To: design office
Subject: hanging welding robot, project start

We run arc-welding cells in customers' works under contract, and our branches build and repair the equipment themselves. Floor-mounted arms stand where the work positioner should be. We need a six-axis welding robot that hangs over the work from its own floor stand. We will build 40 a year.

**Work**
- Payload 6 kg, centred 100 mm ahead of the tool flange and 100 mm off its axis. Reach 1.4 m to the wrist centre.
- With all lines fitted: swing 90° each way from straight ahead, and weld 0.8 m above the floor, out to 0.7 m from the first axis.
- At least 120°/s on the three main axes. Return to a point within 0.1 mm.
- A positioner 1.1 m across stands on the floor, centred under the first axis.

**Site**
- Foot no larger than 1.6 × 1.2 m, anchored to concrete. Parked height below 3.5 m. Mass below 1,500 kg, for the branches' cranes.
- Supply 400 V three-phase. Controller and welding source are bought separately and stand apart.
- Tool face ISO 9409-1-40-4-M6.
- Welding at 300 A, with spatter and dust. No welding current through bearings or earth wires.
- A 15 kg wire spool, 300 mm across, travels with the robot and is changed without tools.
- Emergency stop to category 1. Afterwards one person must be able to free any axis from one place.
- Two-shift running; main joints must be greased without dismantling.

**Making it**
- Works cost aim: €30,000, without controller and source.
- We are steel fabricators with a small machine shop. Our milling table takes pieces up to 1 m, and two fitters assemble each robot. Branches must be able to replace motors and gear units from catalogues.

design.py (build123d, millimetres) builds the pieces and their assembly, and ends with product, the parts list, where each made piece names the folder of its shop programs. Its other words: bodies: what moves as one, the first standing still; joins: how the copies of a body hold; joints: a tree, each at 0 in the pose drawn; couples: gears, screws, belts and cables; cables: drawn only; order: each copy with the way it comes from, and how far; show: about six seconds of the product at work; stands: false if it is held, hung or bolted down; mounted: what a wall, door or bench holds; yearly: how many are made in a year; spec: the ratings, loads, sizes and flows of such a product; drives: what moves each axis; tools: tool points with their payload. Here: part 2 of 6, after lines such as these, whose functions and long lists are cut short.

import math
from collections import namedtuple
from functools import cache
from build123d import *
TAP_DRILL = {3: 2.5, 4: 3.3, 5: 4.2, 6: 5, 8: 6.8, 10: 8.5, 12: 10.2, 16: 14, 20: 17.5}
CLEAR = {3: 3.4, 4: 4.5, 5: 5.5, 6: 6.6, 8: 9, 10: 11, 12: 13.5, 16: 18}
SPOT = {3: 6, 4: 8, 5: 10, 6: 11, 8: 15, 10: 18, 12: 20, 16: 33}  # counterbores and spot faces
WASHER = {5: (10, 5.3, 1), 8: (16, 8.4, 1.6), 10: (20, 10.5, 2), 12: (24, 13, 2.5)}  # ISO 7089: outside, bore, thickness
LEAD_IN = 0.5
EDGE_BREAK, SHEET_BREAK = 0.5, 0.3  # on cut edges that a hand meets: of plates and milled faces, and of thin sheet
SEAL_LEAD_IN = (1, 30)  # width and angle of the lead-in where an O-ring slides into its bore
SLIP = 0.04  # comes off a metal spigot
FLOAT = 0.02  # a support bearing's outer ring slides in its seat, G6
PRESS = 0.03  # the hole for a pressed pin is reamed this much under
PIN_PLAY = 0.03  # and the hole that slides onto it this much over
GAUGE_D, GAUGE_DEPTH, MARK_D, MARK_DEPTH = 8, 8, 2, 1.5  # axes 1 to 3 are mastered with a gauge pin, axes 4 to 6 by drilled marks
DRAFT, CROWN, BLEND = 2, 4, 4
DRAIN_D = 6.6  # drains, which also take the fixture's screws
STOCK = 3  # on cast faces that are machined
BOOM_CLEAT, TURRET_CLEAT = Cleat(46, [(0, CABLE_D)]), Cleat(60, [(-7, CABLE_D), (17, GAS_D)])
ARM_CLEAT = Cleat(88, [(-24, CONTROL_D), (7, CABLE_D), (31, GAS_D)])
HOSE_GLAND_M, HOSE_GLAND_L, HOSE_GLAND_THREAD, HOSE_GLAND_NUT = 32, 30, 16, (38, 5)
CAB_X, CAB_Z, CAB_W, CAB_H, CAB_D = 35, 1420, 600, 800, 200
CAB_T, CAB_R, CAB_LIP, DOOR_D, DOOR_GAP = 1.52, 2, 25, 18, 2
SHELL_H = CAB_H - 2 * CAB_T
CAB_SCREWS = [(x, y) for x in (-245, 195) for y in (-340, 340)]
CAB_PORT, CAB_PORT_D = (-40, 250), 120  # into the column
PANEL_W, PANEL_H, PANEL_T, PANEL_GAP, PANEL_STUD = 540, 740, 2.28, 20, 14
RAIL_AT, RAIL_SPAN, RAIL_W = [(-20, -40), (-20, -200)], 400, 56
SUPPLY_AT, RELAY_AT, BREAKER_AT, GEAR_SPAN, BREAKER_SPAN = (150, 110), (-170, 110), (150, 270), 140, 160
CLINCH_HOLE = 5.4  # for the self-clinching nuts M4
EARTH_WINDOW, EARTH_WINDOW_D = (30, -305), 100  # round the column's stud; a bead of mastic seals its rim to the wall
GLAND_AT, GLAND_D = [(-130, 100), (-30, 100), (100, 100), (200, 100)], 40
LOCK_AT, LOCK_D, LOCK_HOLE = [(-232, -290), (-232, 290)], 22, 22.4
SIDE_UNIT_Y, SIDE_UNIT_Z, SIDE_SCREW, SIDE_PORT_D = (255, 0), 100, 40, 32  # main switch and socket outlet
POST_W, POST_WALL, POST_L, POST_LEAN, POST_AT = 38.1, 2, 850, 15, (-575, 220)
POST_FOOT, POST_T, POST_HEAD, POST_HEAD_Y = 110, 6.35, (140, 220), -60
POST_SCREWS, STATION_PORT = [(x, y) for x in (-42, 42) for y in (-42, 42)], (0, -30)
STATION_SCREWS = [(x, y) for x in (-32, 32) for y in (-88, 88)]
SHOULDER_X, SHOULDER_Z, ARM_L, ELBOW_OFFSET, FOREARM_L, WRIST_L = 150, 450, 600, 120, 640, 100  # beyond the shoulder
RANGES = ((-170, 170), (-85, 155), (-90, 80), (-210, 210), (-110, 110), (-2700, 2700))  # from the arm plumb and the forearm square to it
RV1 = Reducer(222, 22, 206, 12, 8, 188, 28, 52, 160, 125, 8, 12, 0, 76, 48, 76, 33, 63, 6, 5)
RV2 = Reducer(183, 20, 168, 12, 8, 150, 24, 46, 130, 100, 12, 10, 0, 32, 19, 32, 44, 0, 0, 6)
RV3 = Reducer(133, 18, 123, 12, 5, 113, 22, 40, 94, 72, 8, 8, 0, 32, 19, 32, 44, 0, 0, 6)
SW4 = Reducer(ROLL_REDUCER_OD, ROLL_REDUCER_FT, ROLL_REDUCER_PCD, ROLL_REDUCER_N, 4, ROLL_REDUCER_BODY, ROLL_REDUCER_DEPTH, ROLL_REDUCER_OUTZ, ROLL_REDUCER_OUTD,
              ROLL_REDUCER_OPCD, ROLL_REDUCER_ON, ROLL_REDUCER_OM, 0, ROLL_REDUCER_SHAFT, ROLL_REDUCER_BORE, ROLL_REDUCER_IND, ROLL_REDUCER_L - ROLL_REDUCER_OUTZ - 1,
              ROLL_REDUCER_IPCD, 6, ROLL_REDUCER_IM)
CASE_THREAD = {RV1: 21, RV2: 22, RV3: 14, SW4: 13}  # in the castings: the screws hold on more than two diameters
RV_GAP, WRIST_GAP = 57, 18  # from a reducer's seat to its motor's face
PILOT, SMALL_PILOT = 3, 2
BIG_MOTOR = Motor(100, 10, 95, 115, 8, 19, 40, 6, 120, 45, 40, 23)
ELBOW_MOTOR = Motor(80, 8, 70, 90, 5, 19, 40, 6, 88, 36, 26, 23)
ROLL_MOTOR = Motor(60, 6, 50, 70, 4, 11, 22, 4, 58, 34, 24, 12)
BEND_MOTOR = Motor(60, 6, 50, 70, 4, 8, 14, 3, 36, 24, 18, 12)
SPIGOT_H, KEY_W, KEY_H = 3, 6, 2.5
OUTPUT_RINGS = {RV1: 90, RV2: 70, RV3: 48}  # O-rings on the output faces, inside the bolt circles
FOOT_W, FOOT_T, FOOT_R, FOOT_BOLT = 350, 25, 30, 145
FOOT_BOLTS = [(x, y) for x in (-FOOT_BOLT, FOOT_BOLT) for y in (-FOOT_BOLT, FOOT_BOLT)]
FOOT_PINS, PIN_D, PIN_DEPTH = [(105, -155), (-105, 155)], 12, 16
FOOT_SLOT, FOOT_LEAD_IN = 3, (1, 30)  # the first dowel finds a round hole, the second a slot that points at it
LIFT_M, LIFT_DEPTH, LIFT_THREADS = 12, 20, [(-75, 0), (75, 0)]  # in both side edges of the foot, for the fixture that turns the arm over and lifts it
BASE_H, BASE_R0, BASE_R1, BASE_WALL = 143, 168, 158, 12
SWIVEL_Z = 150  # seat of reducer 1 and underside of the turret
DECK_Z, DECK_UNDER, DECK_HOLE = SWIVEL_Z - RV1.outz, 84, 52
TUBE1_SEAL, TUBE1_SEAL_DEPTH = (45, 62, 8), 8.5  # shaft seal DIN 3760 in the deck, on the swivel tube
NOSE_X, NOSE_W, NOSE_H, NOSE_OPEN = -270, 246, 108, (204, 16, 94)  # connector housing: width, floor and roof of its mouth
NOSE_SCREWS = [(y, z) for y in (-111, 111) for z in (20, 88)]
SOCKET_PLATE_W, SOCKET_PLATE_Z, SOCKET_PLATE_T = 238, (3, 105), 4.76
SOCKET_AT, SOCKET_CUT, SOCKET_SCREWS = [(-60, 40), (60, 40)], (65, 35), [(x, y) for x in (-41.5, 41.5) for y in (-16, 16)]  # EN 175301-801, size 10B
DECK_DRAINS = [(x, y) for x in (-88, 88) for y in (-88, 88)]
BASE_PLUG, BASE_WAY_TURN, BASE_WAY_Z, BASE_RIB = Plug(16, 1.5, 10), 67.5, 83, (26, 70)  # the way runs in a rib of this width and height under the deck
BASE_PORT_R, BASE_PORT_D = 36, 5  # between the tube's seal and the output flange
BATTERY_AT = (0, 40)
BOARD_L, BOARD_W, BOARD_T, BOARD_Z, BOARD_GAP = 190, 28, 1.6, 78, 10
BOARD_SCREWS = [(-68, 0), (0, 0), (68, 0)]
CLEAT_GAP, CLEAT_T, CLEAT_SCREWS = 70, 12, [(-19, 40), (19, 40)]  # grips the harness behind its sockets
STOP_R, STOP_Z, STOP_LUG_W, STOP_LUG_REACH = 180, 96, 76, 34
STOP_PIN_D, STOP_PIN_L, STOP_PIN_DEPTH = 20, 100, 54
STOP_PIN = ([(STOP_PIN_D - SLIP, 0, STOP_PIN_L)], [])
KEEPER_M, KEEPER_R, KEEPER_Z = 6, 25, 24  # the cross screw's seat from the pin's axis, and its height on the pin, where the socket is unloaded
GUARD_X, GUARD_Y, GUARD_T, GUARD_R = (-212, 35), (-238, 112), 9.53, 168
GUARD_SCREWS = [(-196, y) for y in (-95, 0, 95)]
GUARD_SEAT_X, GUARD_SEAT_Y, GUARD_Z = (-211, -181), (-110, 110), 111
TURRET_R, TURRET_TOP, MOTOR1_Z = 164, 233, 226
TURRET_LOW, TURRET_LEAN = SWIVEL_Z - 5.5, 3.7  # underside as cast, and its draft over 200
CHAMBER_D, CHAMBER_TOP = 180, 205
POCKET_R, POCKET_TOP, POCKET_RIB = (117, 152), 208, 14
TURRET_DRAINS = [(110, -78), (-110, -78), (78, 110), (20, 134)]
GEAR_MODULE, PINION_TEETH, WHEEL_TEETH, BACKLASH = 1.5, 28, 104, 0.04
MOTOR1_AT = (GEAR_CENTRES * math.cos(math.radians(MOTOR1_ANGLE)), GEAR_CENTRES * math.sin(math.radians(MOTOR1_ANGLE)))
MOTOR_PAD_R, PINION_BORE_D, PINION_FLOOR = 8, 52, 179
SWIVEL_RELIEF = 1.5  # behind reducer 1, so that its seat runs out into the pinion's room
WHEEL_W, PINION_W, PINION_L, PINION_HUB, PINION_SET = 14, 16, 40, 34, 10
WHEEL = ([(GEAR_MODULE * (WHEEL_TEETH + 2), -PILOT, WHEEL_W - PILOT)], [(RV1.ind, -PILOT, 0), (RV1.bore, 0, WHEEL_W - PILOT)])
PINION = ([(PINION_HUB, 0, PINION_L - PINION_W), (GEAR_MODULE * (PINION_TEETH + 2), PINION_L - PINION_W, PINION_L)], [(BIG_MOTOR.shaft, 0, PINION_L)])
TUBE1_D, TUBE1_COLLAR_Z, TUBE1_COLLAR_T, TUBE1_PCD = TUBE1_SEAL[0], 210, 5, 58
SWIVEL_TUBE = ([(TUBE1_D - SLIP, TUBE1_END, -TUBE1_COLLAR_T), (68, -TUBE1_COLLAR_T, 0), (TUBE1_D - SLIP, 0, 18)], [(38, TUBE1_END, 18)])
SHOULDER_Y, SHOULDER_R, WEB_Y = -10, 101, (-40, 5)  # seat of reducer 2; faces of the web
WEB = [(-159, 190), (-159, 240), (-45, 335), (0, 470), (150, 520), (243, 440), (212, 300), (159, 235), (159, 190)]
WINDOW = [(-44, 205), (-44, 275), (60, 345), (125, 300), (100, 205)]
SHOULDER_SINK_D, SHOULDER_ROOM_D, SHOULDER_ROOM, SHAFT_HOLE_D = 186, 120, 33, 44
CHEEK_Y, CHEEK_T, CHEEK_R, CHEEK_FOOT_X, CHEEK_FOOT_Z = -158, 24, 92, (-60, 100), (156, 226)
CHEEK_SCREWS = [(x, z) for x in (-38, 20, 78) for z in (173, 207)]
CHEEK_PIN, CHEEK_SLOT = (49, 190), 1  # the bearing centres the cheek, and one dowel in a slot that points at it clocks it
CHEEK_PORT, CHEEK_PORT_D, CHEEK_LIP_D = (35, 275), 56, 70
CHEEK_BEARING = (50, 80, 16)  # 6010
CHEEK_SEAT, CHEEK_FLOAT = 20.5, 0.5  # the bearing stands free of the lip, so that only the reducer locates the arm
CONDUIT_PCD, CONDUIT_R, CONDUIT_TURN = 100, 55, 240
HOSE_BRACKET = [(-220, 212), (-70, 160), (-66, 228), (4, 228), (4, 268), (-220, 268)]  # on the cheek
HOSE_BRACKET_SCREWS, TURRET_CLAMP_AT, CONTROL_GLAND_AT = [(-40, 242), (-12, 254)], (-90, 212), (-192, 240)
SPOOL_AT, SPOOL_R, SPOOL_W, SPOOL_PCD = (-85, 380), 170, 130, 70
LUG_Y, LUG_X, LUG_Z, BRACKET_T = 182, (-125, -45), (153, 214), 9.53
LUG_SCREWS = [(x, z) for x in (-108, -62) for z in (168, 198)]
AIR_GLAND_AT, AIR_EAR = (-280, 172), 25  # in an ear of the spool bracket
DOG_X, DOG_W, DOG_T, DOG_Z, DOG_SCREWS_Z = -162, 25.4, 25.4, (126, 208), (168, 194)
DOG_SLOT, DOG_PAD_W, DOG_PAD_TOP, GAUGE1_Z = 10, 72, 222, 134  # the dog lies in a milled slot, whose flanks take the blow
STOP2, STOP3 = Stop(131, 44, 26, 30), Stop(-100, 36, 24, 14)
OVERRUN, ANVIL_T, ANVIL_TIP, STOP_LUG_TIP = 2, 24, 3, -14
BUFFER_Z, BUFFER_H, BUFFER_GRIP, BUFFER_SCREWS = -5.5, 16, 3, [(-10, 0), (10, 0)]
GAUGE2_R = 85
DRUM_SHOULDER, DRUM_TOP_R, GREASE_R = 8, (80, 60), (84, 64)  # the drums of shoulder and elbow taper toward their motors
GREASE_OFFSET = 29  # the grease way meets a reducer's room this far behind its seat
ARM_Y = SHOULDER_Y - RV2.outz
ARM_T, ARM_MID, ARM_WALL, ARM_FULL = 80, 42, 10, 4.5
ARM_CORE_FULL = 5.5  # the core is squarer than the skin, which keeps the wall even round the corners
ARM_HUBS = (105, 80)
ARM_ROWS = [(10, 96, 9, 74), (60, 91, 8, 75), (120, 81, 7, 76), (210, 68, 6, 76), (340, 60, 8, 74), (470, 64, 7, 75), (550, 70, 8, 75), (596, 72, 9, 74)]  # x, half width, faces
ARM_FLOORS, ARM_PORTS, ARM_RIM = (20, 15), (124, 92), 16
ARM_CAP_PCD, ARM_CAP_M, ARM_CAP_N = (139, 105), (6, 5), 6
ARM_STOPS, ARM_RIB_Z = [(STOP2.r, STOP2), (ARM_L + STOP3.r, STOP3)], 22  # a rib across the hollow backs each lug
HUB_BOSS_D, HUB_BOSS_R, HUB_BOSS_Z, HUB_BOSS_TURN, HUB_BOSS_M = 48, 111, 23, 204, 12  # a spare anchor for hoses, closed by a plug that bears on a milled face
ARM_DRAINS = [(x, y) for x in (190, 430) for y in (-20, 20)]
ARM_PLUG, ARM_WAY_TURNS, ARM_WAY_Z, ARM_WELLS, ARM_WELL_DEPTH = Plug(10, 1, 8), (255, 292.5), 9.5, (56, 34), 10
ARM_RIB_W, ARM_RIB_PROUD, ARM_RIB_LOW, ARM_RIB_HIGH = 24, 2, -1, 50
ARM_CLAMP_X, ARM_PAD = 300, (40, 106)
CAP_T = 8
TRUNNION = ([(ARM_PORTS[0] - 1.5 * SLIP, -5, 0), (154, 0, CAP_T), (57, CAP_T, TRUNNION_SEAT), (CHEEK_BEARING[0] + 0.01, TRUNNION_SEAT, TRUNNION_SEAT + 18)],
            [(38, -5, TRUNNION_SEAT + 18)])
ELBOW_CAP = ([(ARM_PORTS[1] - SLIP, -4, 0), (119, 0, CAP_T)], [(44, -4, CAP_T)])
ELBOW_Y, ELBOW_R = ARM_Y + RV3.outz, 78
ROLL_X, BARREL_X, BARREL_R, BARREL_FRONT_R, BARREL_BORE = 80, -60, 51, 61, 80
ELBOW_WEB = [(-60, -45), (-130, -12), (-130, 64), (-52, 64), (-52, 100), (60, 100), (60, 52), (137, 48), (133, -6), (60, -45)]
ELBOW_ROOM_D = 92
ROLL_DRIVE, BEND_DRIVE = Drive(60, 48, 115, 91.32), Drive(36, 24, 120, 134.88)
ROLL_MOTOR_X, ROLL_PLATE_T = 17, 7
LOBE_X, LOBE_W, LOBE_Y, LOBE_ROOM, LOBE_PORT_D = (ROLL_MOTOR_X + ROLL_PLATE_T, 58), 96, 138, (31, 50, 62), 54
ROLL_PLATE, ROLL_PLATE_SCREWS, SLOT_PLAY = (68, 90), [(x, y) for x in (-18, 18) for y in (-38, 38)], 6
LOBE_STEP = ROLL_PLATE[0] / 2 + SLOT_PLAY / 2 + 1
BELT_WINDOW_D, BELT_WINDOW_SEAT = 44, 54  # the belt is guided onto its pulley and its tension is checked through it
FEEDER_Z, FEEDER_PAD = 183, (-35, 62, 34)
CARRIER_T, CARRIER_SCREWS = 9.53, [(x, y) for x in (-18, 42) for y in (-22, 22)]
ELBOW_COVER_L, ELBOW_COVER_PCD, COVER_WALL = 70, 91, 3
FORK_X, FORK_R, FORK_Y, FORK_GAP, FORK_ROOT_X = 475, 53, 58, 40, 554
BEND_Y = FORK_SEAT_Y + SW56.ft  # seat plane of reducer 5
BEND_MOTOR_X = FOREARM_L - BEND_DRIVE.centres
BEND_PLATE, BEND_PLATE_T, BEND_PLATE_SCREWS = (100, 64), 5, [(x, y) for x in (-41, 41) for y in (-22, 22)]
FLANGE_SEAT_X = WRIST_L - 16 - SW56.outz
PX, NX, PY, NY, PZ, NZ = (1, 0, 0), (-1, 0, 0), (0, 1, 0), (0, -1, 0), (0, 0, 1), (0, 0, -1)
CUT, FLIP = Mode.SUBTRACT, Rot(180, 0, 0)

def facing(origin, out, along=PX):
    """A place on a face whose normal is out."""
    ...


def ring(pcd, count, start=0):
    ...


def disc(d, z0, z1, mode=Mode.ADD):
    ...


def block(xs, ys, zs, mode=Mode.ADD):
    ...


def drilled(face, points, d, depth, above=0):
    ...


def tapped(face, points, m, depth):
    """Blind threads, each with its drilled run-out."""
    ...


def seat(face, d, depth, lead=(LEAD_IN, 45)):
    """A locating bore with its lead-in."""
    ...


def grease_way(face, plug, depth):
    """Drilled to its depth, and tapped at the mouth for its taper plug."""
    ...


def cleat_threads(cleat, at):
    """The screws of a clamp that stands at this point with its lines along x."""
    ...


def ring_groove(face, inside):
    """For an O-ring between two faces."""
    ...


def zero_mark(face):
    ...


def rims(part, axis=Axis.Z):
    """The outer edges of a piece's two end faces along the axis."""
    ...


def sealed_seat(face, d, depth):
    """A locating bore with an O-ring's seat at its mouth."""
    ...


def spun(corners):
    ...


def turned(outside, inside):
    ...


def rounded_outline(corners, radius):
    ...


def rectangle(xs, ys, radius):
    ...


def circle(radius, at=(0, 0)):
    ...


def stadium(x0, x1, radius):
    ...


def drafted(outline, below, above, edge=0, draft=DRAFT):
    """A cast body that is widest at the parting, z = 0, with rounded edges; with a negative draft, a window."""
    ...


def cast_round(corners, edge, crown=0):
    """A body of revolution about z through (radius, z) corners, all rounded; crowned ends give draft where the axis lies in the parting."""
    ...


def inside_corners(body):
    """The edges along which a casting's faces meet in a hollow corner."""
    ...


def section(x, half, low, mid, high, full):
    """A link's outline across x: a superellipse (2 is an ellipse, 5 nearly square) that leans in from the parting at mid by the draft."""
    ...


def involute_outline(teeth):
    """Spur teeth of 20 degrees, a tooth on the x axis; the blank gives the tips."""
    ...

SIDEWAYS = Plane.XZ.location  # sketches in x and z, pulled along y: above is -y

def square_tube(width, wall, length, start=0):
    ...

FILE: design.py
def make_post_tube():
    with BuildPart() as tube:
        square_tube(POST_W, POST_WALL, POST_L, -POST_W)
        split(bisect_by=Plane(Rot(0, -POST_LEAN, 0)))
    return tube.part


def make_post_head():
    with BuildPart() as head:
        with BuildSketch():
            RectangleRounded(*POST_HEAD, 6)
        extrude(amount=POST_T)
        drilled(Pos(Z=POST_T), STATION_SCREWS, 4, POST_T)
        drilled(Pos(Z=POST_T), [(0, -POST_HEAD_Y)], 12, POST_T)  # vents the tube
        drilled(Pos(Z=POST_T), [STATION_PORT], 24, POST_T)
    return head.part


# ================================================================ junction cabinet: x across, y up, z toward the door
SIDE_HOLES = [(y + k * SIDE_SCREW, SIDE_UNIT_Z) for y in SIDE_UNIT_Y for k in (-1, 1)]


def make_cabinet_shell():
    with BuildPart() as shell:
        with BuildSketch(Plane.XZ):
            with Locations((0, CAB_D / 2)):
                RectangleRounded(CAB_W, CAB_D, CAB_R + CAB_T)
                RectangleRounded(CAB_W - 2 * CAB_T, CAB_D - 2 * CAB_T, CAB_R, mode=CUT)
            with Locations((0, CAB_D)):
                Rectangle(CAB_W - 2 * CAB_LIP, 4 * CAB_T, mode=CUT)
        extrude(amount=SHELL_H / 2, both=True)
        drilled(Pos(Z=CAB_T), CAB_SCREWS, CLEAR[8], CAB_T)
        drilled(Pos(Z=CAB_T), [CAB_PORT], CAB_PORT_D, CAB_T)
        drilled(Pos(Z=CAB_T), [EARTH_WINDOW], EARTH_WINDOW_D, CAB_T)
        left = facing((-CAB_W / 2 + CAB_T, 0, 0), PX, PY)
        drilled(left, SIDE_HOLES, CLEAR[5], CAB_T)
        drilled(left, [(y, SIDE_UNIT_Z) for y in SIDE_UNIT_Y], SIDE_PORT_D, CAB_T)
    return shell.part


def make_cabinet_roof():
    with BuildPart() as roof:
        extrude(rectangle((-CAB_W / 2, CAB_W / 2), (0, CAB_D), CAB_R + CAB_T), CAB_T)
    return roof.part


def make_cabinet_floor():
    with BuildPart() as floor:
        add(make_cabinet_roof())
        drilled(Pos(Z=CAB_T), GLAND_AT, GLAND_D + 0.5, CAB_T)
    return floor.part


DOOR_LOCKS = [(-x, y) for x, y in LOCK_AT]


def make_cabinet_door():  # its open corners are welded shut before coating
    bend = CAB_R + CAB_T
    with BuildPart() as door:
        for plane, across, along in ((Plane.XZ, CAB_W, CAB_H), (Plane.YZ, CAB_H, CAB_W)):
            with BuildSketch(plane):
                with Locations((0, DOOR_D)):
                    RectangleRounded(across, 2 * DOOR_D, bend)
                    RectangleRounded(across - 2 * CAB_T, 2 * DOOR_D - 2 * CAB_T, CAB_R, mode=CUT)
                    Rectangle(2 * across, 2 * DOOR_D, align=(Align.CENTER, Align.MIN), mode=CUT)
            extrude(amount=along / 2 - bend, both=True)
        chamfer(door.edges().group_by(Axis.Z)[-1].filter_by(lambda edge: min(CAB_W / 2 - abs(edge.center().X), CAB_H / 2 - abs(edge.center().Y)) < SHEET_BREAK), SHEET_BREAK)
        drilled(Pos(Z=CAB_T), DOOR_LOCKS, LOCK_HOLE, CAB_T)
    return door.part


def pair(at, span):
    return [(at[0] - span / 2, at[1]), (at[0] + span / 2, at[1])]


PANEL_NUTS = [*pair(RAIL_AT[0], RAIL_SPAN), *pair(RAIL_AT[1], RAIL_SPAN), *pair(SUPPLY_AT, GEAR_SPAN), *pair(RELAY_AT, GEAR_SPAN), *pair(BREAKER_AT, BREAKER_SPAN)]


def make_mounting_panel():
    with BuildPart() as panel:
        with BuildSketch():
            RectangleRounded(PANEL_W, PANEL_H, 6)
        extrude(amount=PANEL_T)
        drilled(Pos(Z=PANEL_T), CAB_SCREWS, CLEAR[8], PANEL_T)
        drilled(Pos(Z=PANEL_T), [CAB_PORT], CAB_PORT_D, PANEL_T)
        drilled(Pos(Z=PANEL_T), [EARTH_WINDOW], EARTH_WINDOW_D, PANEL_T)
        drilled(Pos(Z=PANEL_T), PANEL_NUTS, CLINCH_HOLE, PANEL_T)
    return panel.part


# ================================================================ arm: the faces that carry reducers and motors, each in its link's coordinates
REDUCER1 = facing((0, 0, SWIVEL_Z), NZ)
MOTOR1 = facing((*MOTOR1_AT, MOTOR1_Z), NZ)
REDUCER2 = facing((SHOULDER_X, SHOULDER_Y, SHOULDER_Z), NY)
MOTOR2 = REDUCER2 * Pos(Z=-RV_GAP)
REDUCER3 = facing((0, ELBOW_Y, 0), NY)
MOTOR3 = REDUCER3 * Pos(Z=-RV_GAP)
REDUCER4 = facing((ROLL_X, 0, ELBOW_OFFSET), PX, PY)
MOTOR4 = facing((ROLL_MOTOR_X, ROLL_DRIVE.centres, ELBOW_OFFSET), PX, PY)
REDUCER5 = facing((FOREARM_L, BEND_Y, 0), NY)
MOTOR5 = facing((BEND_MOTOR_X, FORK_Y, 0), PY)
REDUCER6 = facing((FLANGE_SEAT_X, 0, 0), PX, PY)
MOTOR6 = REDUCER6 * Pos(Z=-WRIST_GAP)
CENTRE = [(0, 0)]


def flange_holes(unit):
    return ring(unit.pcd, unit.n, 180 / unit.n)


def output_holes(unit):
    return ring(unit.opcd, unit.on, unit.start)


def motor_holes(motor):
    return ring(motor.pcd, 4, 45)


def reducer_seat(face, unit, thread, relief=0.5):
    seat(face, unit.body, unit.depth + relief, SEAL_LEAD_IN)
    tapped(face, flange_holes(unit), unit.m, thread)


def motor_seat(face, motor, thread):
    sealed_seat(face, motor.spigot, SPIGOT_H + 1)
    tapped(face, motor_holes(motor), motor.m, thread)


def drum(radius, near, top_radius, far):
    """A reducer's housing about y as cast, from its mouth at near to its motor's face at far."""
    lean = math.tan(math.radians(DRAFT))
    with BuildPart() as body:
        spun([(0, near - STOCK), (radius + lean * (near - STOCK), near - STOCK), (radius, 0), (radius - lean * DRUM_SHOULDER, DRUM_SHOULDER), (top_radius, far + STOCK),
              (0, far + STOCK)])
        fillet([edge for edge in body.edges().filter_by(GeomType.CIRCLE) if abs(edge.center().Z - DRUM_SHOULDER) < 0.1], 20)
    return facing((0, 0, 0), PY) * body.part


def skim(face, outline, height=2 * STOCK):
    """Takes the stock off a cast face."""
    extrude(face * outline, height, mode=CUT)


def stop_lug(stop, thickness, root, tip):
    """A cast lug along z, of that thickness where the buffer meets it."""
    grow = abs(root - BUFFER_Z) * math.tan(math.radians(DRAFT))
    x, y = stop.length / 2 + grow, thickness / 2 + grow
    return Pos(Z=root) * drafted(rectangle((-x, x), (-y, y), 4), max(root - tip, 0), max(tip - root, 0), 1.5)


def anvils(stop, angles, web_y):
    """The two lugs on a web that the buffers meet; angles: how the lower arm stands to that web at the ends of the range."""
    offset = stop.lug / 2 + stop.buffer + ANVIL_T / 2
    anvil = stop_lug(stop, ANVIL_T, ARM_Y - web_y - 2 * STOCK, ANVIL_TIP)
    return [Rot(0, angle - side * math.copysign(OVERRUN, stop.r), 0) * facing((0, ARM_Y, 0), NY, PZ) * Pos(stop.r, side * offset) * anvil
            for angle, side in zip(angles, (1, -1))]


def roots(body, lugs):
    """The hollow corners round these lugs."""
    return inside_corners(body).filter_by(lambda edge: any(lug.distance_to(edge.position_at(0.5)) < 0.01 for lug in lugs))


# ---------------------------------------------------------------- robot base
BASE_GAUGE = facing((-BASE_R1 - 1, 0, GAUGE1_Z), NX, NY)
NOSE_FACE = facing((NOSE_X, 0, 0), NX, NY)
GUARD_SEAT = rectangle(GUARD_SEAT_X, GUARD_SEAT_Y, 8)
FOOT_HOLE, FOOT_SLOT_FACE = (Pos(x, y) * Rot(0, 0, math.degrees(math.atan2(y, x))) * FLIP for x, y in FOOT_PINS)
FOOT_EDGES = [Rot(0, 0, turn) * Pos(0, FOOT_W / 2, -STOCK) * Rot(DRAFT - 90, 0, 0) * Pos(0, -STOCK - FOOT_T / 2) for turn in (0, 180)]
KEEPER = facing((KEEPER_R, 0, KEEPER_Z), PX, PY)  # on the stop pin
STOP_SOCKET = Pos(STOP_R, 0, STOP_Z - STOP_PIN_DEPTH)
BASE_WAY_R = (BASE_R0 + BASE_R1) / 2
BASE_WAY, BASE_PORT = (Rot(0, 0, BASE_WAY_TURN) * at for at in (facing((BASE_WAY_R, 0, BASE_WAY_Z), PX, PY), Pos(BASE_PORT_R, 0, DECK_Z)))


@cache
def base_casting():
    """The outer body and the cored room, as cast."""
    parting = Pos(Z=-STOCK)
    with BuildPart() as outer:
        add(parting * drafted(rectangle((-FOOT_W / 2, FOOT_W / 2), (-FOOT_W / 2, FOOT_W / 2), FOOT_R), 0, FOOT_T + 2 * STOCK, 4))
        spun([(0, 0), (BASE_R0 + 2, 0), (BASE_R0 + 2, FOOT_T), (BASE_R0 - 1, FOOT_T + 10), (BASE_R1, BASE_H + STOCK), (BASE_R1 - BASE_WALL, BASE_H + STOCK),
              (BASE_R1 - BASE_WALL - 2, DECK_Z + 8), (BASE_R1 - BASE_WALL - 9, DECK_Z + 1), (RV1.outd / 2 + 14, DECK_Z + 1), (RV1.outd / 2 + 9, DECK_Z + PILOT + STOCK),
              (0, DECK_Z + PILOT + STOCK)])
        with BuildPart(mode=Mode.PRIVATE) as lugs:
            add(parting * drafted(rectangle((NOSE_X - STOCK - 2.5, -80), (-NOSE_W / 2 - 4, NOSE_W / 2 + 4), 10), 0, NOSE_H + STOCK, 5))
            add(Pos(Z=NOSE_H - 6) * drafted(GUARD_SEAT, 0, GUARD_Z + STOCK + 6 - NOSE_H, 2))
            add(parting * drafted(rectangle((120, STOP_R + STOP_LUG_REACH), (-STOP_LUG_W / 2 - 4, STOP_LUG_W / 2 + 4), 24), 0, STOP_Z + 2 * STOCK, 3))
            disc(2 * BASE_R1 - BASE_WALL, DECK_Z - 4, BASE_H, CUT)
        add(lugs.part)
        fillet(inside_corners(outer.part), BLEND)
    with BuildPart() as room:
        add(cast_round([(BASE_R0 - BASE_WALL + 2, -40), (BASE_R0 - BASE_WALL - 6, DECK_UNDER - 2)], 8))
        rib = drafted(rectangle((0, BASE_R0), (-BASE_RIB[0] / 2, BASE_RIB[0] / 2), 8), DECK_UNDER - BASE_RIB[1], 0, 6)
        add(Rot(0, 0, BASE_WAY_TURN) * Pos(Z=DECK_UNDER) * rib, mode=CUT)
        disc(DECK_HOLE, 0, DECK_Z + 30)
        extrude(Plane.YZ.offset(NOSE_X - 40) * rectangle((-NOSE_OPEN[0] / 2, NOSE_OPEN[0] / 2), NOSE_OPEN[1:], 5), 40 - NOSE_X - BASE_R1 - 12)
        extrude(Plane.YZ.offset(-BASE_R1 - 13) * rectangle((-NOSE_OPEN[0] / 2 + 8, NOSE_OPEN[0] / 2 - 8), (NOSE_OPEN[1] + 1, DECK_UNDER - 4), 5), 80)
    return outer.part, room.part


def make_robot_base():
    outer, room = base_casting()
    with BuildPart() as base:
        add(outer)
        add(room, mode=CUT)
        split(bisect_by=Plane.XY)
        split(bisect_by=Plane.YZ.offset(NOSE_X))
        split(bisect_by=Plane.XY.offset(BASE_H), keep=Keep.BOTTOM)
        skim(Pos(Z=DECK_Z + PILOT), circle(RV1.outd / 2 + 16))
        seat(Pos(Z=DECK_Z + PILOT), RV1.outd, PILOT)
        seat(Pos(Z=DECK_Z), TUBE1_SEAL[1], TUBE1_SEAL_DEPTH)
        ring_groove(Pos(Z=DECK_Z), OUTPUT_RINGS[RV1])
        drilled(BASE_GAUGE, CENTRE, GAUGE_D, GAUGE_DEPTH, 1)
        drilled(Pos(Z=DECK_Z + 1), DECK_DRAINS, DRAIN_D, DECK_Z)
        drilled(Pos(Z=DECK_Z), output_holes(RV1), CLEAR[RV1.om], DECK_Z)
        drilled(Pos(Z=DECK_UNDER), output_holes(RV1), SPOT[RV1.om], 10)
        drilled(Pos(Z=FOOT_T), FOOT_BOLTS, CLEAR[16], FOOT_T)
        drilled(Pos(Z=FOOT_T), FOOT_BOLTS, SPOT[16], 0, 10)
        seat(FOOT_HOLE, PIN_D + PIN_PLAY, PIN_DEPTH, FOOT_LEAD_IN)
        extrude(FOOT_SLOT_FACE * stadium(-FOOT_SLOT / 2, FOOT_SLOT / 2, (PIN_D + PIN_PLAY) / 2), -PIN_DEPTH, mode=CUT)
        mouth = stadium(-FOOT_SLOT / 2, FOOT_SLOT / 2, (PIN_D + PIN_PLAY) / 2 + FOOT_LEAD_IN[0])
        add(FOOT_SLOT_FACE * drafted(mouth, FOOT_LEAD_IN[0] / math.tan(math.radians(FOOT_LEAD_IN[1])), 0, draft=FOOT_LEAD_IN[1]), mode=CUT)
        for edge in FOOT_EDGES:
            tapped(edge, LIFT_THREADS, LIFT_M, LIFT_DEPTH)
        grease_way(BASE_WAY, BASE_PLUG, BASE_WAY_R - BASE_PORT_R)
        drilled(BASE_PORT, CENTRE, BASE_PORT_D, DECK_Z - BASE_WAY_Z)
        skim(Pos(Z=GUARD_Z), GUARD_SEAT)
        tapped(Pos(Z=GUARD_Z), GUARD_SCREWS, 6, 9)
        drilled(Pos(STOP_R, 0, STOP_Z), CENTRE, STOP_PIN_D + 6, 0, 10)
        drilled(Pos(STOP_R, 0, STOP_Z), CENTRE, STOP_PIN_D, STOP_PIN_DEPTH)
        drilled(STOP_SOCKET * KEEPER, CENTRE, CLEAR[KEEPER_M], KEEPER_R)
        drilled(STOP_SOCKET * KEEPER, CENTRE, SPOT[KEEPER_M], 0, STOP_LUG_REACH - KEEPER_R)
        tapped(NOSE_FACE, NOSE_SCREWS, 5, 10)
    return base.part


def make_swivel_stop_pin():
    with BuildPart() as pin:
        turned(*STOP_PIN)
        drilled(KEEPER, CENTRE, KEEPER_M, 2 * KEEPER_R)
    return pin.part


BOARD_HOLES = [(x, BOARD_Z + y) for x, y in BOARD_SCREWS]
SOCKET_THREADS = [(a + x, b + y) for a, b in SOCKET_AT for x, y in SOCKET_SCREWS]


def make_connector_plate():
    top = Pos(Z=SOCKET_PLATE_T)
    with BuildPart() as plate:
        with BuildSketch():
            add(rectangle((-SOCKET_PLATE_W / 2, SOCKET_PLATE_W / 2), SOCKET_PLATE_Z, 6))
            with Locations(*SOCKET_AT):
                RectangleRounded(*SOCKET_CUT, 3, mode=CUT)
        extrude(amount=SOCKET_PLATE_T)
        drilled(top, NOSE_SCREWS, CLEAR[5], SOCKET_PLATE_T)
        drilled(top, SOCKET_THREADS + CLEAT_SCREWS, 4, SOCKET_PLATE_T)
        drilled(top, [BATTERY_AT], 20, SOCKET_PLATE_T)
        drilled(top, BOARD_HOLES, 3, SOCKET_PLATE_T)
    return plate.part


def make_brake_board():
    with BuildPart() as board:
        with BuildSketch():
            Rectangle(BOARD_L, BOARD_W)
        extrude(amount=BOARD_T)
        drilled(Pos(Z=BOARD_T), BOARD_SCREWS, 3.2, BOARD_T)
    return board.part


def make_cable_guard():
    with BuildPart() as guard:
        with BuildSketch() as outline:
            add(rectangle(GUARD_X, GUARD_Y, 12))
            Circle(GUARD_R, mode=CUT)
            Rectangle(2 * GUARD_R, 4 * GUARD_R, align=(Align.MIN, Align.MIN), mode=CUT)
        extrude(amount=GUARD_T)
        chamfer(rims(guard.part), EDGE_BREAK)
        drilled(Pos(Z=GUARD_T), GUARD_SCREWS, CLEAR[6], GUARD_T)
    return guard.part


# ---------------------------------------------------------------- turret
SHOULDER_FACE = REDUCER2 * Pos(Z=SHOULDER_Y - WEB_Y[0])
CHEEK_FACE, LUG_FACE = facing((0, CHEEK_Y, 0), NY), facing((0, LUG_Y, 0), PY, NX)
DOG_FACE = facing((DOG_X, 0, 0), NX, NY)
DOG_SCREWS = [(0, z) for z in DOG_SCREWS_Z]
LUG_THREADS = [(-x, z) for x, z in LUG_SCREWS]
MOTOR1_PAD = BIG_MOTOR.frame / 2 + 4
GREASE2 = facing((SHOULDER_X, SHOULDER_Y + GREASE_OFFSET, SHOULDER_Z + GREASE_R[0]), PZ)
GREASE1 = facing((22, 64, MOTOR1_Z + 2), PZ)
GREASE_SPOT = 16
TUBE1_SEAT, TUBE1_SCREWS = Pos(Z=TUBE1_COLLAR_Z) * FLIP, ring(TUBE1_PCD, 3)


@cache
def turret_casting():
    """The outer body and the two cored rooms, as cast; the parting is y = 0."""
    low, lean = TURRET_LOW, TURRET_LEAN
    with BuildPart() as outer:
        add(cast_round([(TURRET_R, low - 20), (TURRET_R, TURRET_TOP + 20)], 1))
        extrude(Plane.YZ * rounded_outline([(-200, low + lean), (0, low), (200, low + lean), (200, TURRET_TOP - lean), (0, TURRET_TOP), (-200, TURRET_TOP - lean)], 5),
                200, both=True, mode=Mode.INTERSECT)
        with BuildPart(mode=Mode.PRIVATE) as web:
            add(SIDEWAYS * drafted(rounded_outline(WEB, 22), WEB_Y[1], -WEB_Y[0] - 1, 4))
            add(SIDEWAYS * drafted(rounded_outline(WINDOW, 22), 60, 60, draft=-DRAFT), mode=CUT)
        add(web.part)
        add(Pos(SHOULDER_X, 0, SHOULDER_Z) * drum(SHOULDER_R, WEB_Y[0], DRUM_TOP_R[0], SHOULDER_Y + RV_GAP))
        add(SIDEWAYS * Pos(Z=60) * drafted(rectangle((CHEEK_FOOT_X[0] - 8, CHEEK_FOOT_X[1] + 8), (SWIVEL_Z - 2, TURRET_TOP - 4), 8), 0, STOCK - CHEEK_Y - 60, 3, 1.5))
        add(SIDEWAYS * Pos(Z=-70) * drafted(rectangle((LUG_X[0] - 6, LUG_X[1] + 6), (LUG_Z[0] - 5, LUG_Z[1] + 8), 8), LUG_Y + STOCK - 70, 0, 3, 1.5))
        fillet(inside_corners(outer.part).filter_by_position(Axis.Z, TURRET_TOP + 50, SHOULDER_Z + SHOULDER_R), 2 * BLEND)
        fillet(inside_corners(outer.part).filter_by(lambda edge: abs(edge.center().Y) > 80), BLEND)
        lugs = [Pos(SHOULDER_X, 0, SHOULDER_Z) * anvil for anvil in anvils(STOP2, RANGES[1], WEB_Y[0])]
        add(lugs)
        fillet(roots(outer.part, lugs), BLEND / 2)
        add(SIDEWAYS * drafted(rectangle((DOG_X - DOG_SLOT, -POCKET_R[0]), (SWIVEL_Z - 3, DOG_PAD_TOP), 5), DOG_PAD_W / 2, DOG_PAD_W / 2, 3))
    with BuildPart() as room:
        add(cast_round([(CHAMBER_D / 2 + 1, low - 40), (CHAMBER_D / 2, CHAMBER_TOP)], 4))
        with BuildSketch(Plane.XY.offset(low - 30)) as pockets:
            Circle(POCKET_R[1])
            add(rectangle((LUG_X[0] + 10, LUG_X[1] - 10), (80, LUG_Y - 24), 8))
            Circle(POCKET_R[0], mode=CUT)
            add(rectangle((-TURRET_R, TURRET_R), (CHEEK_Y - 20, CHEEK_Y + 26), 2), mode=CUT)  # behind the cheek's threads
            add(circle(PINION_BORE_D / 2 + 9, MOTOR1_AT), mode=CUT)
            Rectangle(2 * TURRET_R, POCKET_RIB + 6, mode=CUT)
            Rectangle(POCKET_RIB, 2 * TURRET_R, mode=CUT)
            fillet(pockets.vertices().filter_by(lambda v: min(abs(v.X), abs(v.Y)) < POCKET_RIB), 5)
        extrude(amount=POCKET_TOP - low + 30)
        disc(2 * POCKET_R[1] + 2, low - 40, low - 1)
    with BuildPart() as shoulder_room:
        with Locations(REDUCER2):
            add(cast_round([(SHOULDER_ROOM_D / 2, -SHOULDER_ROOM), (SHOULDER_ROOM_D / 2 + 1, STOCK - RV2.depth), (RV2.body / 2 - STOCK - 1, STOCK - RV2.depth),
                            (RV2.body / 2 - STOCK, STOCK), (SHOULDER_SINK_D / 2 - STOCK - 1, STOCK), (SHOULDER_SINK_D / 2 - STOCK, 70)], 2))
    return outer.part, room.part, shoulder_room.part


def grease_port(face, depth):
    drilled(face, CENTRE, GREASE_SPOT, 0, 20)
    tapped(face, CENTRE, 6, 8)
    drilled(face, CENTRE, TAP_DRILL[6], depth)

def make_turret():
    outer, *rooms = turret_casting()
    with BuildPart() as turret:
        add(outer)
        add(rooms, mode=CUT)
        split(bisect_by=Plane.XY.offset(SWIVEL_Z))
        drilled(Pos(Z=TURRET_TOP), TURRET_DRAINS, DRAIN_D, TURRET_TOP - POCKET_TOP)
        reducer_seat(REDUCER1, RV1, CASE_THREAD[RV1], SWIVEL_RELIEF)
        drilled(Pos(Z=TUBE1_COLLAR_Z), CENTRE, SWIVEL_TUBE[0][1][0] + 2, 10)
        sealed_seat(TUBE1_SEAT, TUBE1_D, TURRET_TOP - TUBE1_COLLAR_Z + 2)
        tapped(TUBE1_SEAT, TUBE1_SCREWS, 4, 9)
        skim(MOTOR1 * FLIP, rectangle((-MOTOR1_PAD, MOTOR1_PAD), (-MOTOR1_PAD, MOTOR1_PAD), MOTOR_PAD_R), 12)
        motor_seat(MOTOR1 * FLIP, BIG_MOTOR, 12)
        drilled(MOTOR1 * FLIP, CENTRE, PINION_BORE_D, MOTOR1_Z - PINION_FLOOR)
        grease_port(GREASE1, MOTOR1_Z + 4 - CHAMBER_TOP)
        skim(SHOULDER_FACE, circle(SHOULDER_R + 5))
        drilled(SHOULDER_FACE, CENTRE, SHOULDER_SINK_D, SHOULDER_Y - WEB_Y[0])
        reducer_seat(REDUCER2, RV2, CASE_THREAD[RV2])
        skim(MOTOR2 * FLIP, circle(SHOULDER_R + 5))
        motor_seat(MOTOR2 * FLIP, BIG_MOTOR, 12)
        drilled(MOTOR2 * FLIP, CENTRE, SHAFT_HOLE_D, RV_GAP)
        grease_port(GREASE2, GREASE_R[0] - SHOULDER_ROOM_D / 2 + 3)
        split(bisect_by=Plane(CHEEK_FACE), keep=Keep.BOTTOM)
        tapped(CHEEK_FACE, CHEEK_SCREWS, 10, 18)
        drilled(CHEEK_FACE, [CHEEK_PIN], PIN_D - PRESS, PIN_DEPTH)
        split(bisect_by=Plane(LUG_FACE), keep=Keep.BOTTOM)
        tapped(LUG_FACE, LUG_THREADS, 8, 18)
        block((DOG_X - DOG_SLOT - 1, DOG_X), (-(DOG_W + SLIP) / 2, (DOG_W + SLIP) / 2), (SWIVEL_Z, TURRET_TOP), CUT)
        tapped(DOG_FACE, DOG_SCREWS, 8, 17)
    return turret.part


def make_stop_dog():
    with BuildPart() as dog:
        block((-DOG_W / 2, DOG_W / 2), DOG_Z, (0, DOG_T))
        drilled(Pos(Z=DOG_T), DOG_SCREWS, CLEAR[8], DOG_T)
        drilled(Pos(Z=DOG_T), [(0, GAUGE1_Z)], GAUGE_D, DOG_T)
    return dog.part


def make_pinion():
    with BuildPart() as pinion:
        turned(*PINION)
        with BuildSketch(Plane.XY.offset(PINION_L - PINION_W)):
            Circle(PINION[0][1][0])
            add(involute_outline(PINION_TEETH), mode=CUT)
        extrude(amount=PINION_W, mode=CUT)
        block((0, BIG_MOTOR.shaft / 2 + KEY_H + 0.3), (-KEY_W / 2, KEY_W / 2), (0, PINION_L), CUT)
        drilled(facing((0, PINION_HUB / 2, PINION_SET), PY), CENTRE, 6, PINION_HUB / 2)
    return pinion.part


def make_centre_gear():
    with BuildPart() as gear:
        turned(*WHEEL)
        with BuildSketch(Plane.XY.offset(-PILOT)):
            Circle(WHEEL[0][0][0])
            add(involute_outline(WHEEL_TEETH), mode=CUT)
        extrude(amount=WHEEL_W, mode=CUT)
        drilled(Pos(Z=WHEEL_W - PILOT), ring(RV1.ipcd, RV1.inn), CLEAR[RV1.im], WHEEL_W)
    return gear.part


def make_swivel_tube():
    with BuildPart() as tube:
        turned(*SWIVEL_TUBE)
        drilled(Pos(), TUBE1_SCREWS, CLEAR[4], TUBE1_COLLAR_T)
    return tube.part


CHEEK_HUB, CHEEK_GAUGE = (SHOULDER_X, SHOULDER_Z), (SHOULDER_X, SHOULDER_Z - GAUGE2_R)
CHEEK_SLOT_FACE = Pos(*CHEEK_PIN) * Rot(0, 0, math.degrees(math.atan2(SHOULDER_Z - CHEEK_PIN[1], SHOULDER_X - CHEEK_PIN[0]))) * FLIP
CONDUIT_SCREWS = ring(CONDUIT_PCD, 4, CONDUIT_TURN + 45)


@cache
def cheek_outline():
    with BuildSketch() as outline:
        with BuildLine():
            rear, front = [(SHOULDER_X + CHEEK_R * math.cos(math.radians(a)), SHOULDER_Z + CHEEK_R * math.sin(math.radians(a))) for a in (150, -40)]
            Polyline(rear, (CHEEK_FOOT_X[0], CHEEK_FOOT_Z[1] + 20), (CHEEK_FOOT_X[0], CHEEK_FOOT_Z[0]), (CHEEK_FOOT_X[1], CHEEK_FOOT_Z[0]),
                     (CHEEK_FOOT_X[1], CHEEK_FOOT_Z[1] + 20), front)
            ThreePointArc(front, (SHOULDER_X, SHOULDER_Z + CHEEK_R), rear)
        make_face()
        fillet(outline.vertices().filter_by(lambda v: v.Y < SHOULDER_Z - CHEEK_R), 14)
    return outline.sketch


def make_outer_cheek():
    top = Pos(Z=CHEEK_T)
    with BuildPart() as cheek:
        extrude(cheek_outline(), CHEEK_T, dir=PZ)
        chamfer(rims(cheek.part), EDGE_BREAK)
        seat(Pos(*CHEEK_HUB) * FLIP, CHEEK_BEARING[1] + FLOAT, CHEEK_SEAT)
        drilled(top, [CHEEK_HUB], CHEEK_LIP_D, CHEEK_T)
        drilled(top, [CHEEK_PORT], CHEEK_PORT_D, CHEEK_T)
        chamfer(cheek.edges(Select.LAST).filter_by(GeomType.CIRCLE), EDGE_BREAK)
        drilled(top, CHEEK_SCREWS, CLEAR[10], CHEEK_T)
        extrude(CHEEK_SLOT_FACE * stadium(-CHEEK_SLOT / 2, CHEEK_SLOT / 2, PIN_D / 2), -CHEEK_T, mode=CUT)
        chamfer(cheek.edges(Select.LAST).group_by(Axis.Z)[0], LEAD_IN)
        drilled(top, [CHEEK_GAUGE], GAUGE_D, CHEEK_T)
        tapped(top * Pos(*CHEEK_HUB), CONDUIT_SCREWS, 5, 10)
        tapped(top, HOSE_BRACKET_SCREWS, 8, 17)
    return cheek.part


TURRET_CLAMP_HOLES = cleat_threads(TURRET_CLEAT, TURRET_CLAMP_AT)


def make_hose_bracket():
    top = Pos(Z=BRACKET_T)
    with BuildPart() as bracket:
        extrude(rounded_outline(HOSE_BRACKET, 8), BRACKET_T)
        drilled(top, HOSE_BRACKET_SCREWS, CLEAR[8], BRACKET_T)
        drilled(top, TURRET_CLAMP_HOLES, 6, BRACKET_T)
        drilled(top, [CONTROL_GLAND_AT], HOSE_GLAND_M + 0.5, BRACKET_T)
    return bracket.part


AIR_GLAND_HOLE = (-AIR_GLAND_AT[0], AIR_GLAND_AT[1])


def make_spool_bracket():
    ear = [(AIR_GLAND_HOLE[0] + AIR_EAR, AIR_GLAND_HOLE[1] + side * AIR_EAR) for side in (-1, 1)]
    with BuildPart() as bracket:
        extrude(rounded_outline([(-LUG_X[1], LUG_Z[0]), *ear, (-LUG_X[0], LUG_Z[1]), (-SPOOL_AT[0] + 55, SPOOL_AT[1] + 50), (-SPOOL_AT[0] - 55, SPOOL_AT[1] + 50)],
                                10), BRACKET_T)
        drilled(Pos(Z=BRACKET_T), [AIR_GLAND_HOLE], HOSE_GLAND_M + 0.5, BRACKET_T)
        drilled(Pos(Z=BRACKET_T), LUG_THREADS, CLEAR[8], BRACKET_T)
        drilled(Pos(-SPOOL_AT[0], SPOOL_AT[1], BRACKET_T), ring(SPOOL_PCD, 4, 45), CLEAR[8], BRACKET_T)
    return bracket.part


# ---------------------------------------------------------------- lower arm
ARM_ENDS = list(zip((0, ARM_L), (RV2, RV3), ARM_HUBS, ARM_FLOORS, ARM_PORTS, ARM_CAP_PCD, ARM_CAP_M))
HUB_BOSS = Rot(0, 0, HUB_BOSS_TURN) * Pos(HUB_BOSS_R, 0, HUB_BOSS_Z) * Rot(0, 90, 0)
BUFFER_FACES = [Pos(x, side * stop.lug / 2, BUFFER_Z) * Rot(-side * (90 + DRAFT), 0, 0) for x, stop in ARM_STOPS for side in (1, -1)]
ARM_RIBS = [Pos(x, 0, ARM_MID) * Rot(0, 0, turn) for x, turn in zip((0, ARM_L), ARM_WAY_TURNS)]
ARM_WAY_R = [hub + ARM_RIB_PROUD - (ARM_MID - ARM_WAY_Z) * math.tan(math.radians(DRAFT)) for hub in ARM_HUBS]
ARM_WAYS = [rib * facing((r, 0, ARM_WAY_Z - ARM_MID), PX, PY) for rib, r in zip(ARM_RIBS, ARM_WAY_R)]
ARM_WAY_L = [r - well / 2 + 2 for r, well in zip(ARM_WAY_R, ARM_WELLS)]
ARM_CLAMP_HOLES = cleat_threads(ARM_CLEAT, (ARM_CLAMP_X, 0))
ARM_GAUGES = [Pos(-GAUGE2_R, 0, ARM_T - 2), Pos(ARM_STOPS[1][0], 0, STOP_LUG_TIP) * FLIP]


@cache
def lower_arm_casting():
    """The outer body and the cored room, as cast; the parting is z = ARM_MID."""
    parting = Pos(Z=ARM_MID)
    with BuildPart() as outer:
        add(Solid.make_loft([section(x, half, low, ARM_MID, high, ARM_FULL) for x, half, low, high in ARM_ROWS]))
        for x, unit, hub, _, port, *_ in ARM_ENDS:
            add(parting * drafted(circle(hub, (x, 0)), ARM_MID - 5, ARM_T - 2 - ARM_MID, 14))
            add(parting * drafted(circle(unit.outd / 2 + 11, (x, 0)), ARM_MID + PILOT + STOCK, 0))
            add(parting * drafted(circle(port / 2 + ARM_RIM + 1, (x, 0)), 0, ARM_T + STOCK - ARM_MID))
        fillet(inside_corners(outer.part).filter_by(lambda edge: not edge.is_closed), 2 * BLEND)
        fillet(inside_corners(outer.part).filter_by(lambda edge: edge.is_closed), BLEND)
        lugs = [Pos(x, 0) * stop_lug(stop, stop.lug, ARM_RIB_Z, STOP_LUG_TIP) for x, stop in ARM_STOPS]
        clamp_pad = rectangle((ARM_CLAMP_X - ARM_PAD[0] / 2, ARM_CLAMP_X + ARM_PAD[0] / 2), (-ARM_PAD[1] / 2, ARM_PAD[1] / 2), 6)
        lugs += [parting * drafted(clamp_pad, 0, ARM_T + STOCK - ARM_MID)]
        add(lugs)
        fillet(roots(outer.part, lugs), BLEND - 1)
        for rib, hub in zip(ARM_RIBS, ARM_HUBS):
            add(rib * drafted(rectangle((hub / 2, hub + ARM_RIB_PROUD), (-ARM_RIB_W / 2, ARM_RIB_W / 2), 4), ARM_MID - ARM_RIB_LOW, ARM_RIB_HIGH - ARM_MID, 2))
        with BuildPart():
            with BuildSketch(Plane(HUB_BOSS * Pos(Z=STOCK) * Rot(0, DRAFT, 0))):  # runs up to the parting, so that it draws
                Circle(HUB_BOSS_D / 2)
                Trapezoid(HUB_BOSS_D + 2, ARM_MID - HUB_BOSS_Z + 2, 90 - math.degrees(math.atan2(1, ARM_MID - HUB_BOSS_Z + 2)), rotation=-90, align=(Align.CENTER, Align.MAX))
            extrude(amount=RV2.outd / 2 + 5 - HUB_BOSS_R - STOCK)
            split(bisect_by=Plane(parting), keep=Keep.BOTTOM)
            extrude(faces().sort_by(Axis.Z)[-1], 3, taper=45)
    with BuildPart() as room:
        add(Solid.make_loft([section(x, half - ARM_WALL, low + ARM_WALL, ARM_MID, high - ARM_WALL, ARM_CORE_FULL) for x, half, low, high in ARM_ROWS[1:-1]]))
        for x, unit, hub, floor, port, *_ in ARM_ENDS:
            drilled(Pos(x, 0, floor + 1), CENTRE, 2 * hub - 2 * ARM_WALL - 12, floor)
            drilled(Pos(x, 0, ARM_T), CENTRE, port + 2 * ARM_RIM, ARM_RIM)
        for x, stop in ARM_STOPS:
            block((x - stop.length / 2, x + stop.length / 2), (-ARM_HUBS[0], ARM_HUBS[0]), (0, ARM_RIB_Z), CUT)
        for x, unit, hub, floor, port, *_ in ARM_ENDS:
            with Locations((x, 0, 0)):
                add(cast_round([(hub - ARM_WALL - 2, floor + 2), (hub - ARM_WALL - 2, ARM_T - ARM_RIM - 1)], 8))
                disc(port - 2 * STOCK, ARM_MID, ARM_T + 30)
    return outer.part, room.part


def make_lower_arm():
    outer, room = lower_arm_casting()
    with BuildPart() as arm:
        add(outer)
        add(room, mode=CUT)
        split(bisect_by=Plane.XY.offset(ARM_T), keep=Keep.BOTTOM)
        for x, unit, _, floor, port, pcd, m in ARM_ENDS:
            skim(Pos(x, 0, -PILOT) * FLIP, circle(unit.outd / 2 + 12))
            seat(Pos(x, 0, -PILOT) * FLIP, unit.outd, PILOT)
            drilled(Pos(x, 0, floor), output_holes(unit), CLEAR[unit.om], floor)
            drilled(Pos(x, 0, floor), output_holes(unit), WASHER[unit.om][0] + 2, 0, 8)
            ring_groove(Pos(x, 0) * FLIP, OUTPUT_RINGS[unit])
            seat(Pos(x, 0, ARM_T), port, ARM_RIM + 2)
            tapped(Pos(x, 0, ARM_T), ring(pcd, ARM_CAP_N), m, 10)
        for x, well, face, length in zip((0, ARM_L), ARM_WELLS, ARM_WAYS, ARM_WAY_L):
            drilled(Pos(x, 0) * FLIP, CENTRE, well, ARM_WELL_DEPTH)
            grease_way(face, ARM_PLUG, length)
        tapped(Pos(Z=ARM_T), ARM_CLAMP_HOLES, 6, 10)
        drilled(Pos(Z=ARM_T), ARM_DRAINS, DRAIN_D, ARM_T)
        for face in BUFFER_FACES:
            tapped(face, BUFFER_SCREWS, 4, 8)
        for face in ARM_GAUGES:
            drilled(face, CENTRE, GAUGE_D, GAUGE_DEPTH, 2)
        skim(HUB_BOSS, circle(HUB_BOSS_D))
        tapped(HUB_BOSS, CENTRE, HUB_BOSS_M, 11)
    return arm.part


def make_shoulder_trunnion():
    with BuildPart() as trunnion:
        turned(*TRUNNION)
        drilled(Pos(Z=CAP_T), ring(ARM_CAP_PCD[0], ARM_CAP_N), CLEAR[ARM_CAP_M[0]], CAP_T)
    return trunnion.part


def make_elbow_cap():
    with BuildPart() as cap:
        turned(*ELBOW_CAP)
        drilled(Pos(Z=CAP_T), ring(ARM_CAP_PCD[1], ARM_CAP_N), CLEAR[ARM_CAP_M[1]], CAP_T)
    return cap.part


# ---------------------------------------------------------------- elbow housing
BARREL = facing((0, 0, ELBOW_OFFSET), PX, PY)
BARREL_BACK = facing((BARREL_X, 0, ELBOW_OFFSET), NX, NY)
LOBE_FACE = facing((LOBE_X[0], ROLL_DRIVE.centres, ELBOW_OFFSET), NX, NY)
LOBE_SEAT = rectangle((-60, LOBE_STEP), (-60, 60), 8)
BELT_WINDOW = facing((LOBE_X[1], ROLL_DRIVE.centres, ELBOW_OFFSET), PX, PY)
ELBOW_GAUGE, WEB_BACK = REDUCER3 * Pos(STOP3.r, 0, -1), 14  # meets the lug's hole with the arm stretched
BARREL_MARK = facing((ROLL_X - 6, -BARREL_FRONT_R, ELBOW_OFFSET), NY)
GREASE3 = facing((0, ELBOW_Y + GREASE_OFFSET, -GREASE_R[1]), NZ)
ELBOW_COVER_SCREWS = ring(ELBOW_COVER_PCD, 4, 45)


@cache
def elbow_casting():
    """The outer body and the cored rooms, as cast; the parting is y = 0."""
    around = lambda half: (ELBOW_OFFSET - half, ELBOW_OFFSET + half)
    with BuildPart() as outer:
        add(BARREL * cast_round([(BARREL_R + 1, BARREL_X - STOCK), (BARREL_R, -20), (BARREL_R, 30), (BARREL_FRONT_R, 58), (BARREL_FRONT_R, ROLL_X + STOCK)], 2, CROWN))
        add(drum(ELBOW_R, ELBOW_Y, DRUM_TOP_R[1], ELBOW_Y + RV_GAP))
        add(SIDEWAYS * drafted(rounded_outline(ELBOW_WEB, 12), WEB_BACK, -ELBOW_Y - 1, 4))
        add(SIDEWAYS * drafted(rectangle((LOBE_X[0] - STOCK - 3.5, LOBE_X[1] + 4), around(LOBE_W / 2 + 3), 10), LOBE_Y, 0, 4, 1.5))
        add(SIDEWAYS * drafted(rectangle(FEEDER_PAD[:2], (ELBOW_OFFSET, FEEDER_Z + STOCK + 1), 6), FEEDER_PAD[2], FEEDER_PAD[2], 3))
        lugs = anvils(STOP3, [-end for end in RANGES[2]], ELBOW_Y)
        add(lugs)
        fillet(roots(outer.part, lugs), BLEND / 2)
    with BuildPart() as room:
        add(BARREL * cast_round([(BARREL_BORE / 2, BARREL_X - 40), (BARREL_BORE / 2, 40), (SW4.body / 2 - STOCK, 48), (SW4.body / 2 - STOCK, ROLL_X + 40)], 2))
        extrude(SIDEWAYS * rectangle(LOBE_ROOM[:2], around(LOBE_ROOM[2] / 2), 4), ROLL_DRIVE.centres + LOBE_ROOM[2] / 2, dir=PY)
    with BuildPart() as gear_room:
        add(REDUCER3 * cast_round([(ELBOW_ROOM_D / 2, -SHOULDER_ROOM), (ELBOW_ROOM_D / 2 + 1, STOCK - RV3.depth), (RV3.body / 2 - STOCK - 1, STOCK - RV3.depth),
                                   (RV3.body / 2 - STOCK, 30)], 2))
    return outer.part, room.part, gear_room.part


def make_elbow_housing():
    outer, *rooms = elbow_casting()
    with BuildPart() as housing:
        add(outer)
        add(rooms, mode=CUT)
        skim(REDUCER3, circle(RV3.od / 2 + 1.5))
        reducer_seat(REDUCER3, RV3, CASE_THREAD[RV3])
        drilled(ELBOW_GAUGE, CENTRE, GAUGE_D, WEB_BACK - ELBOW_Y)
        skim(MOTOR3 * FLIP, circle(DRUM_TOP_R[1] + 2))
        motor_seat(MOTOR3 * FLIP, ELBOW_MOTOR, 12)
        drilled(MOTOR3 * FLIP, CENTRE, SHAFT_HOLE_D, RV_GAP)
        grease_port(GREASE3, GREASE_R[1] - ELBOW_ROOM_D / 2 + 3)
        skim(REDUCER4, circle(BARREL_FRONT_R + 3), 8)
        reducer_seat(REDUCER4, SW4, CASE_THREAD[SW4])
        skim(BARREL_BACK, circle(BARREL_R + 4), 8)
        tapped(BARREL_BACK, ELBOW_COVER_SCREWS, 4, 9)
        skim(LOBE_FACE, LOBE_SEAT, 8)
        drilled(LOBE_FACE, CENTRE, LOBE_PORT_D, LOBE_ROOM[0] - LOBE_X[0] + 2)
        tapped(LOBE_FACE, ROLL_PLATE_SCREWS, 4, 9)
        skim(BELT_WINDOW, circle(BELT_WINDOW_SEAT / 2))
        drilled(BELT_WINDOW, CENTRE, BELT_WINDOW_D, LOBE_X[1] - LOBE_ROOM[1] + 1)
        zero_mark(BARREL_MARK)
        skim(Pos(Z=FEEDER_Z), rectangle((FEEDER_PAD[0] - 8, FEEDER_PAD[1] + 8), (-45, 45), 8))
        tapped(Pos(Z=FEEDER_Z), CARRIER_SCREWS, 6, 13)
    return housing.part


def motor_plate(size, thickness, motor, screws):
    """Slots let the motor slide along x to tension its belt."""
    with BuildSketch() as outline:
        RectangleRounded(*size, 7)
        Circle(motor.spigot / 2, mode=CUT)
        with Locations(*screws):
            SlotCenterToCenter(SLOT_PLAY, CLEAR[4], mode=CUT)
    extrude(outline.sketch, thickness)
    drilled(Pos(Z=thickness), motor_holes(motor), motor.m, thickness)


def make_roll_motor_plate():
    with BuildPart() as plate:
        motor_plate(ROLL_PLATE, ROLL_PLATE_T, ROLL_MOTOR, ROLL_PLATE_SCREWS)
    return plate.part


def make_bend_motor_plate():
    with BuildPart() as plate:
        motor_plate(BEND_PLATE, BEND_PLATE_T, BEND_MOTOR, BEND_PLATE_SCREWS)
    return plate.part
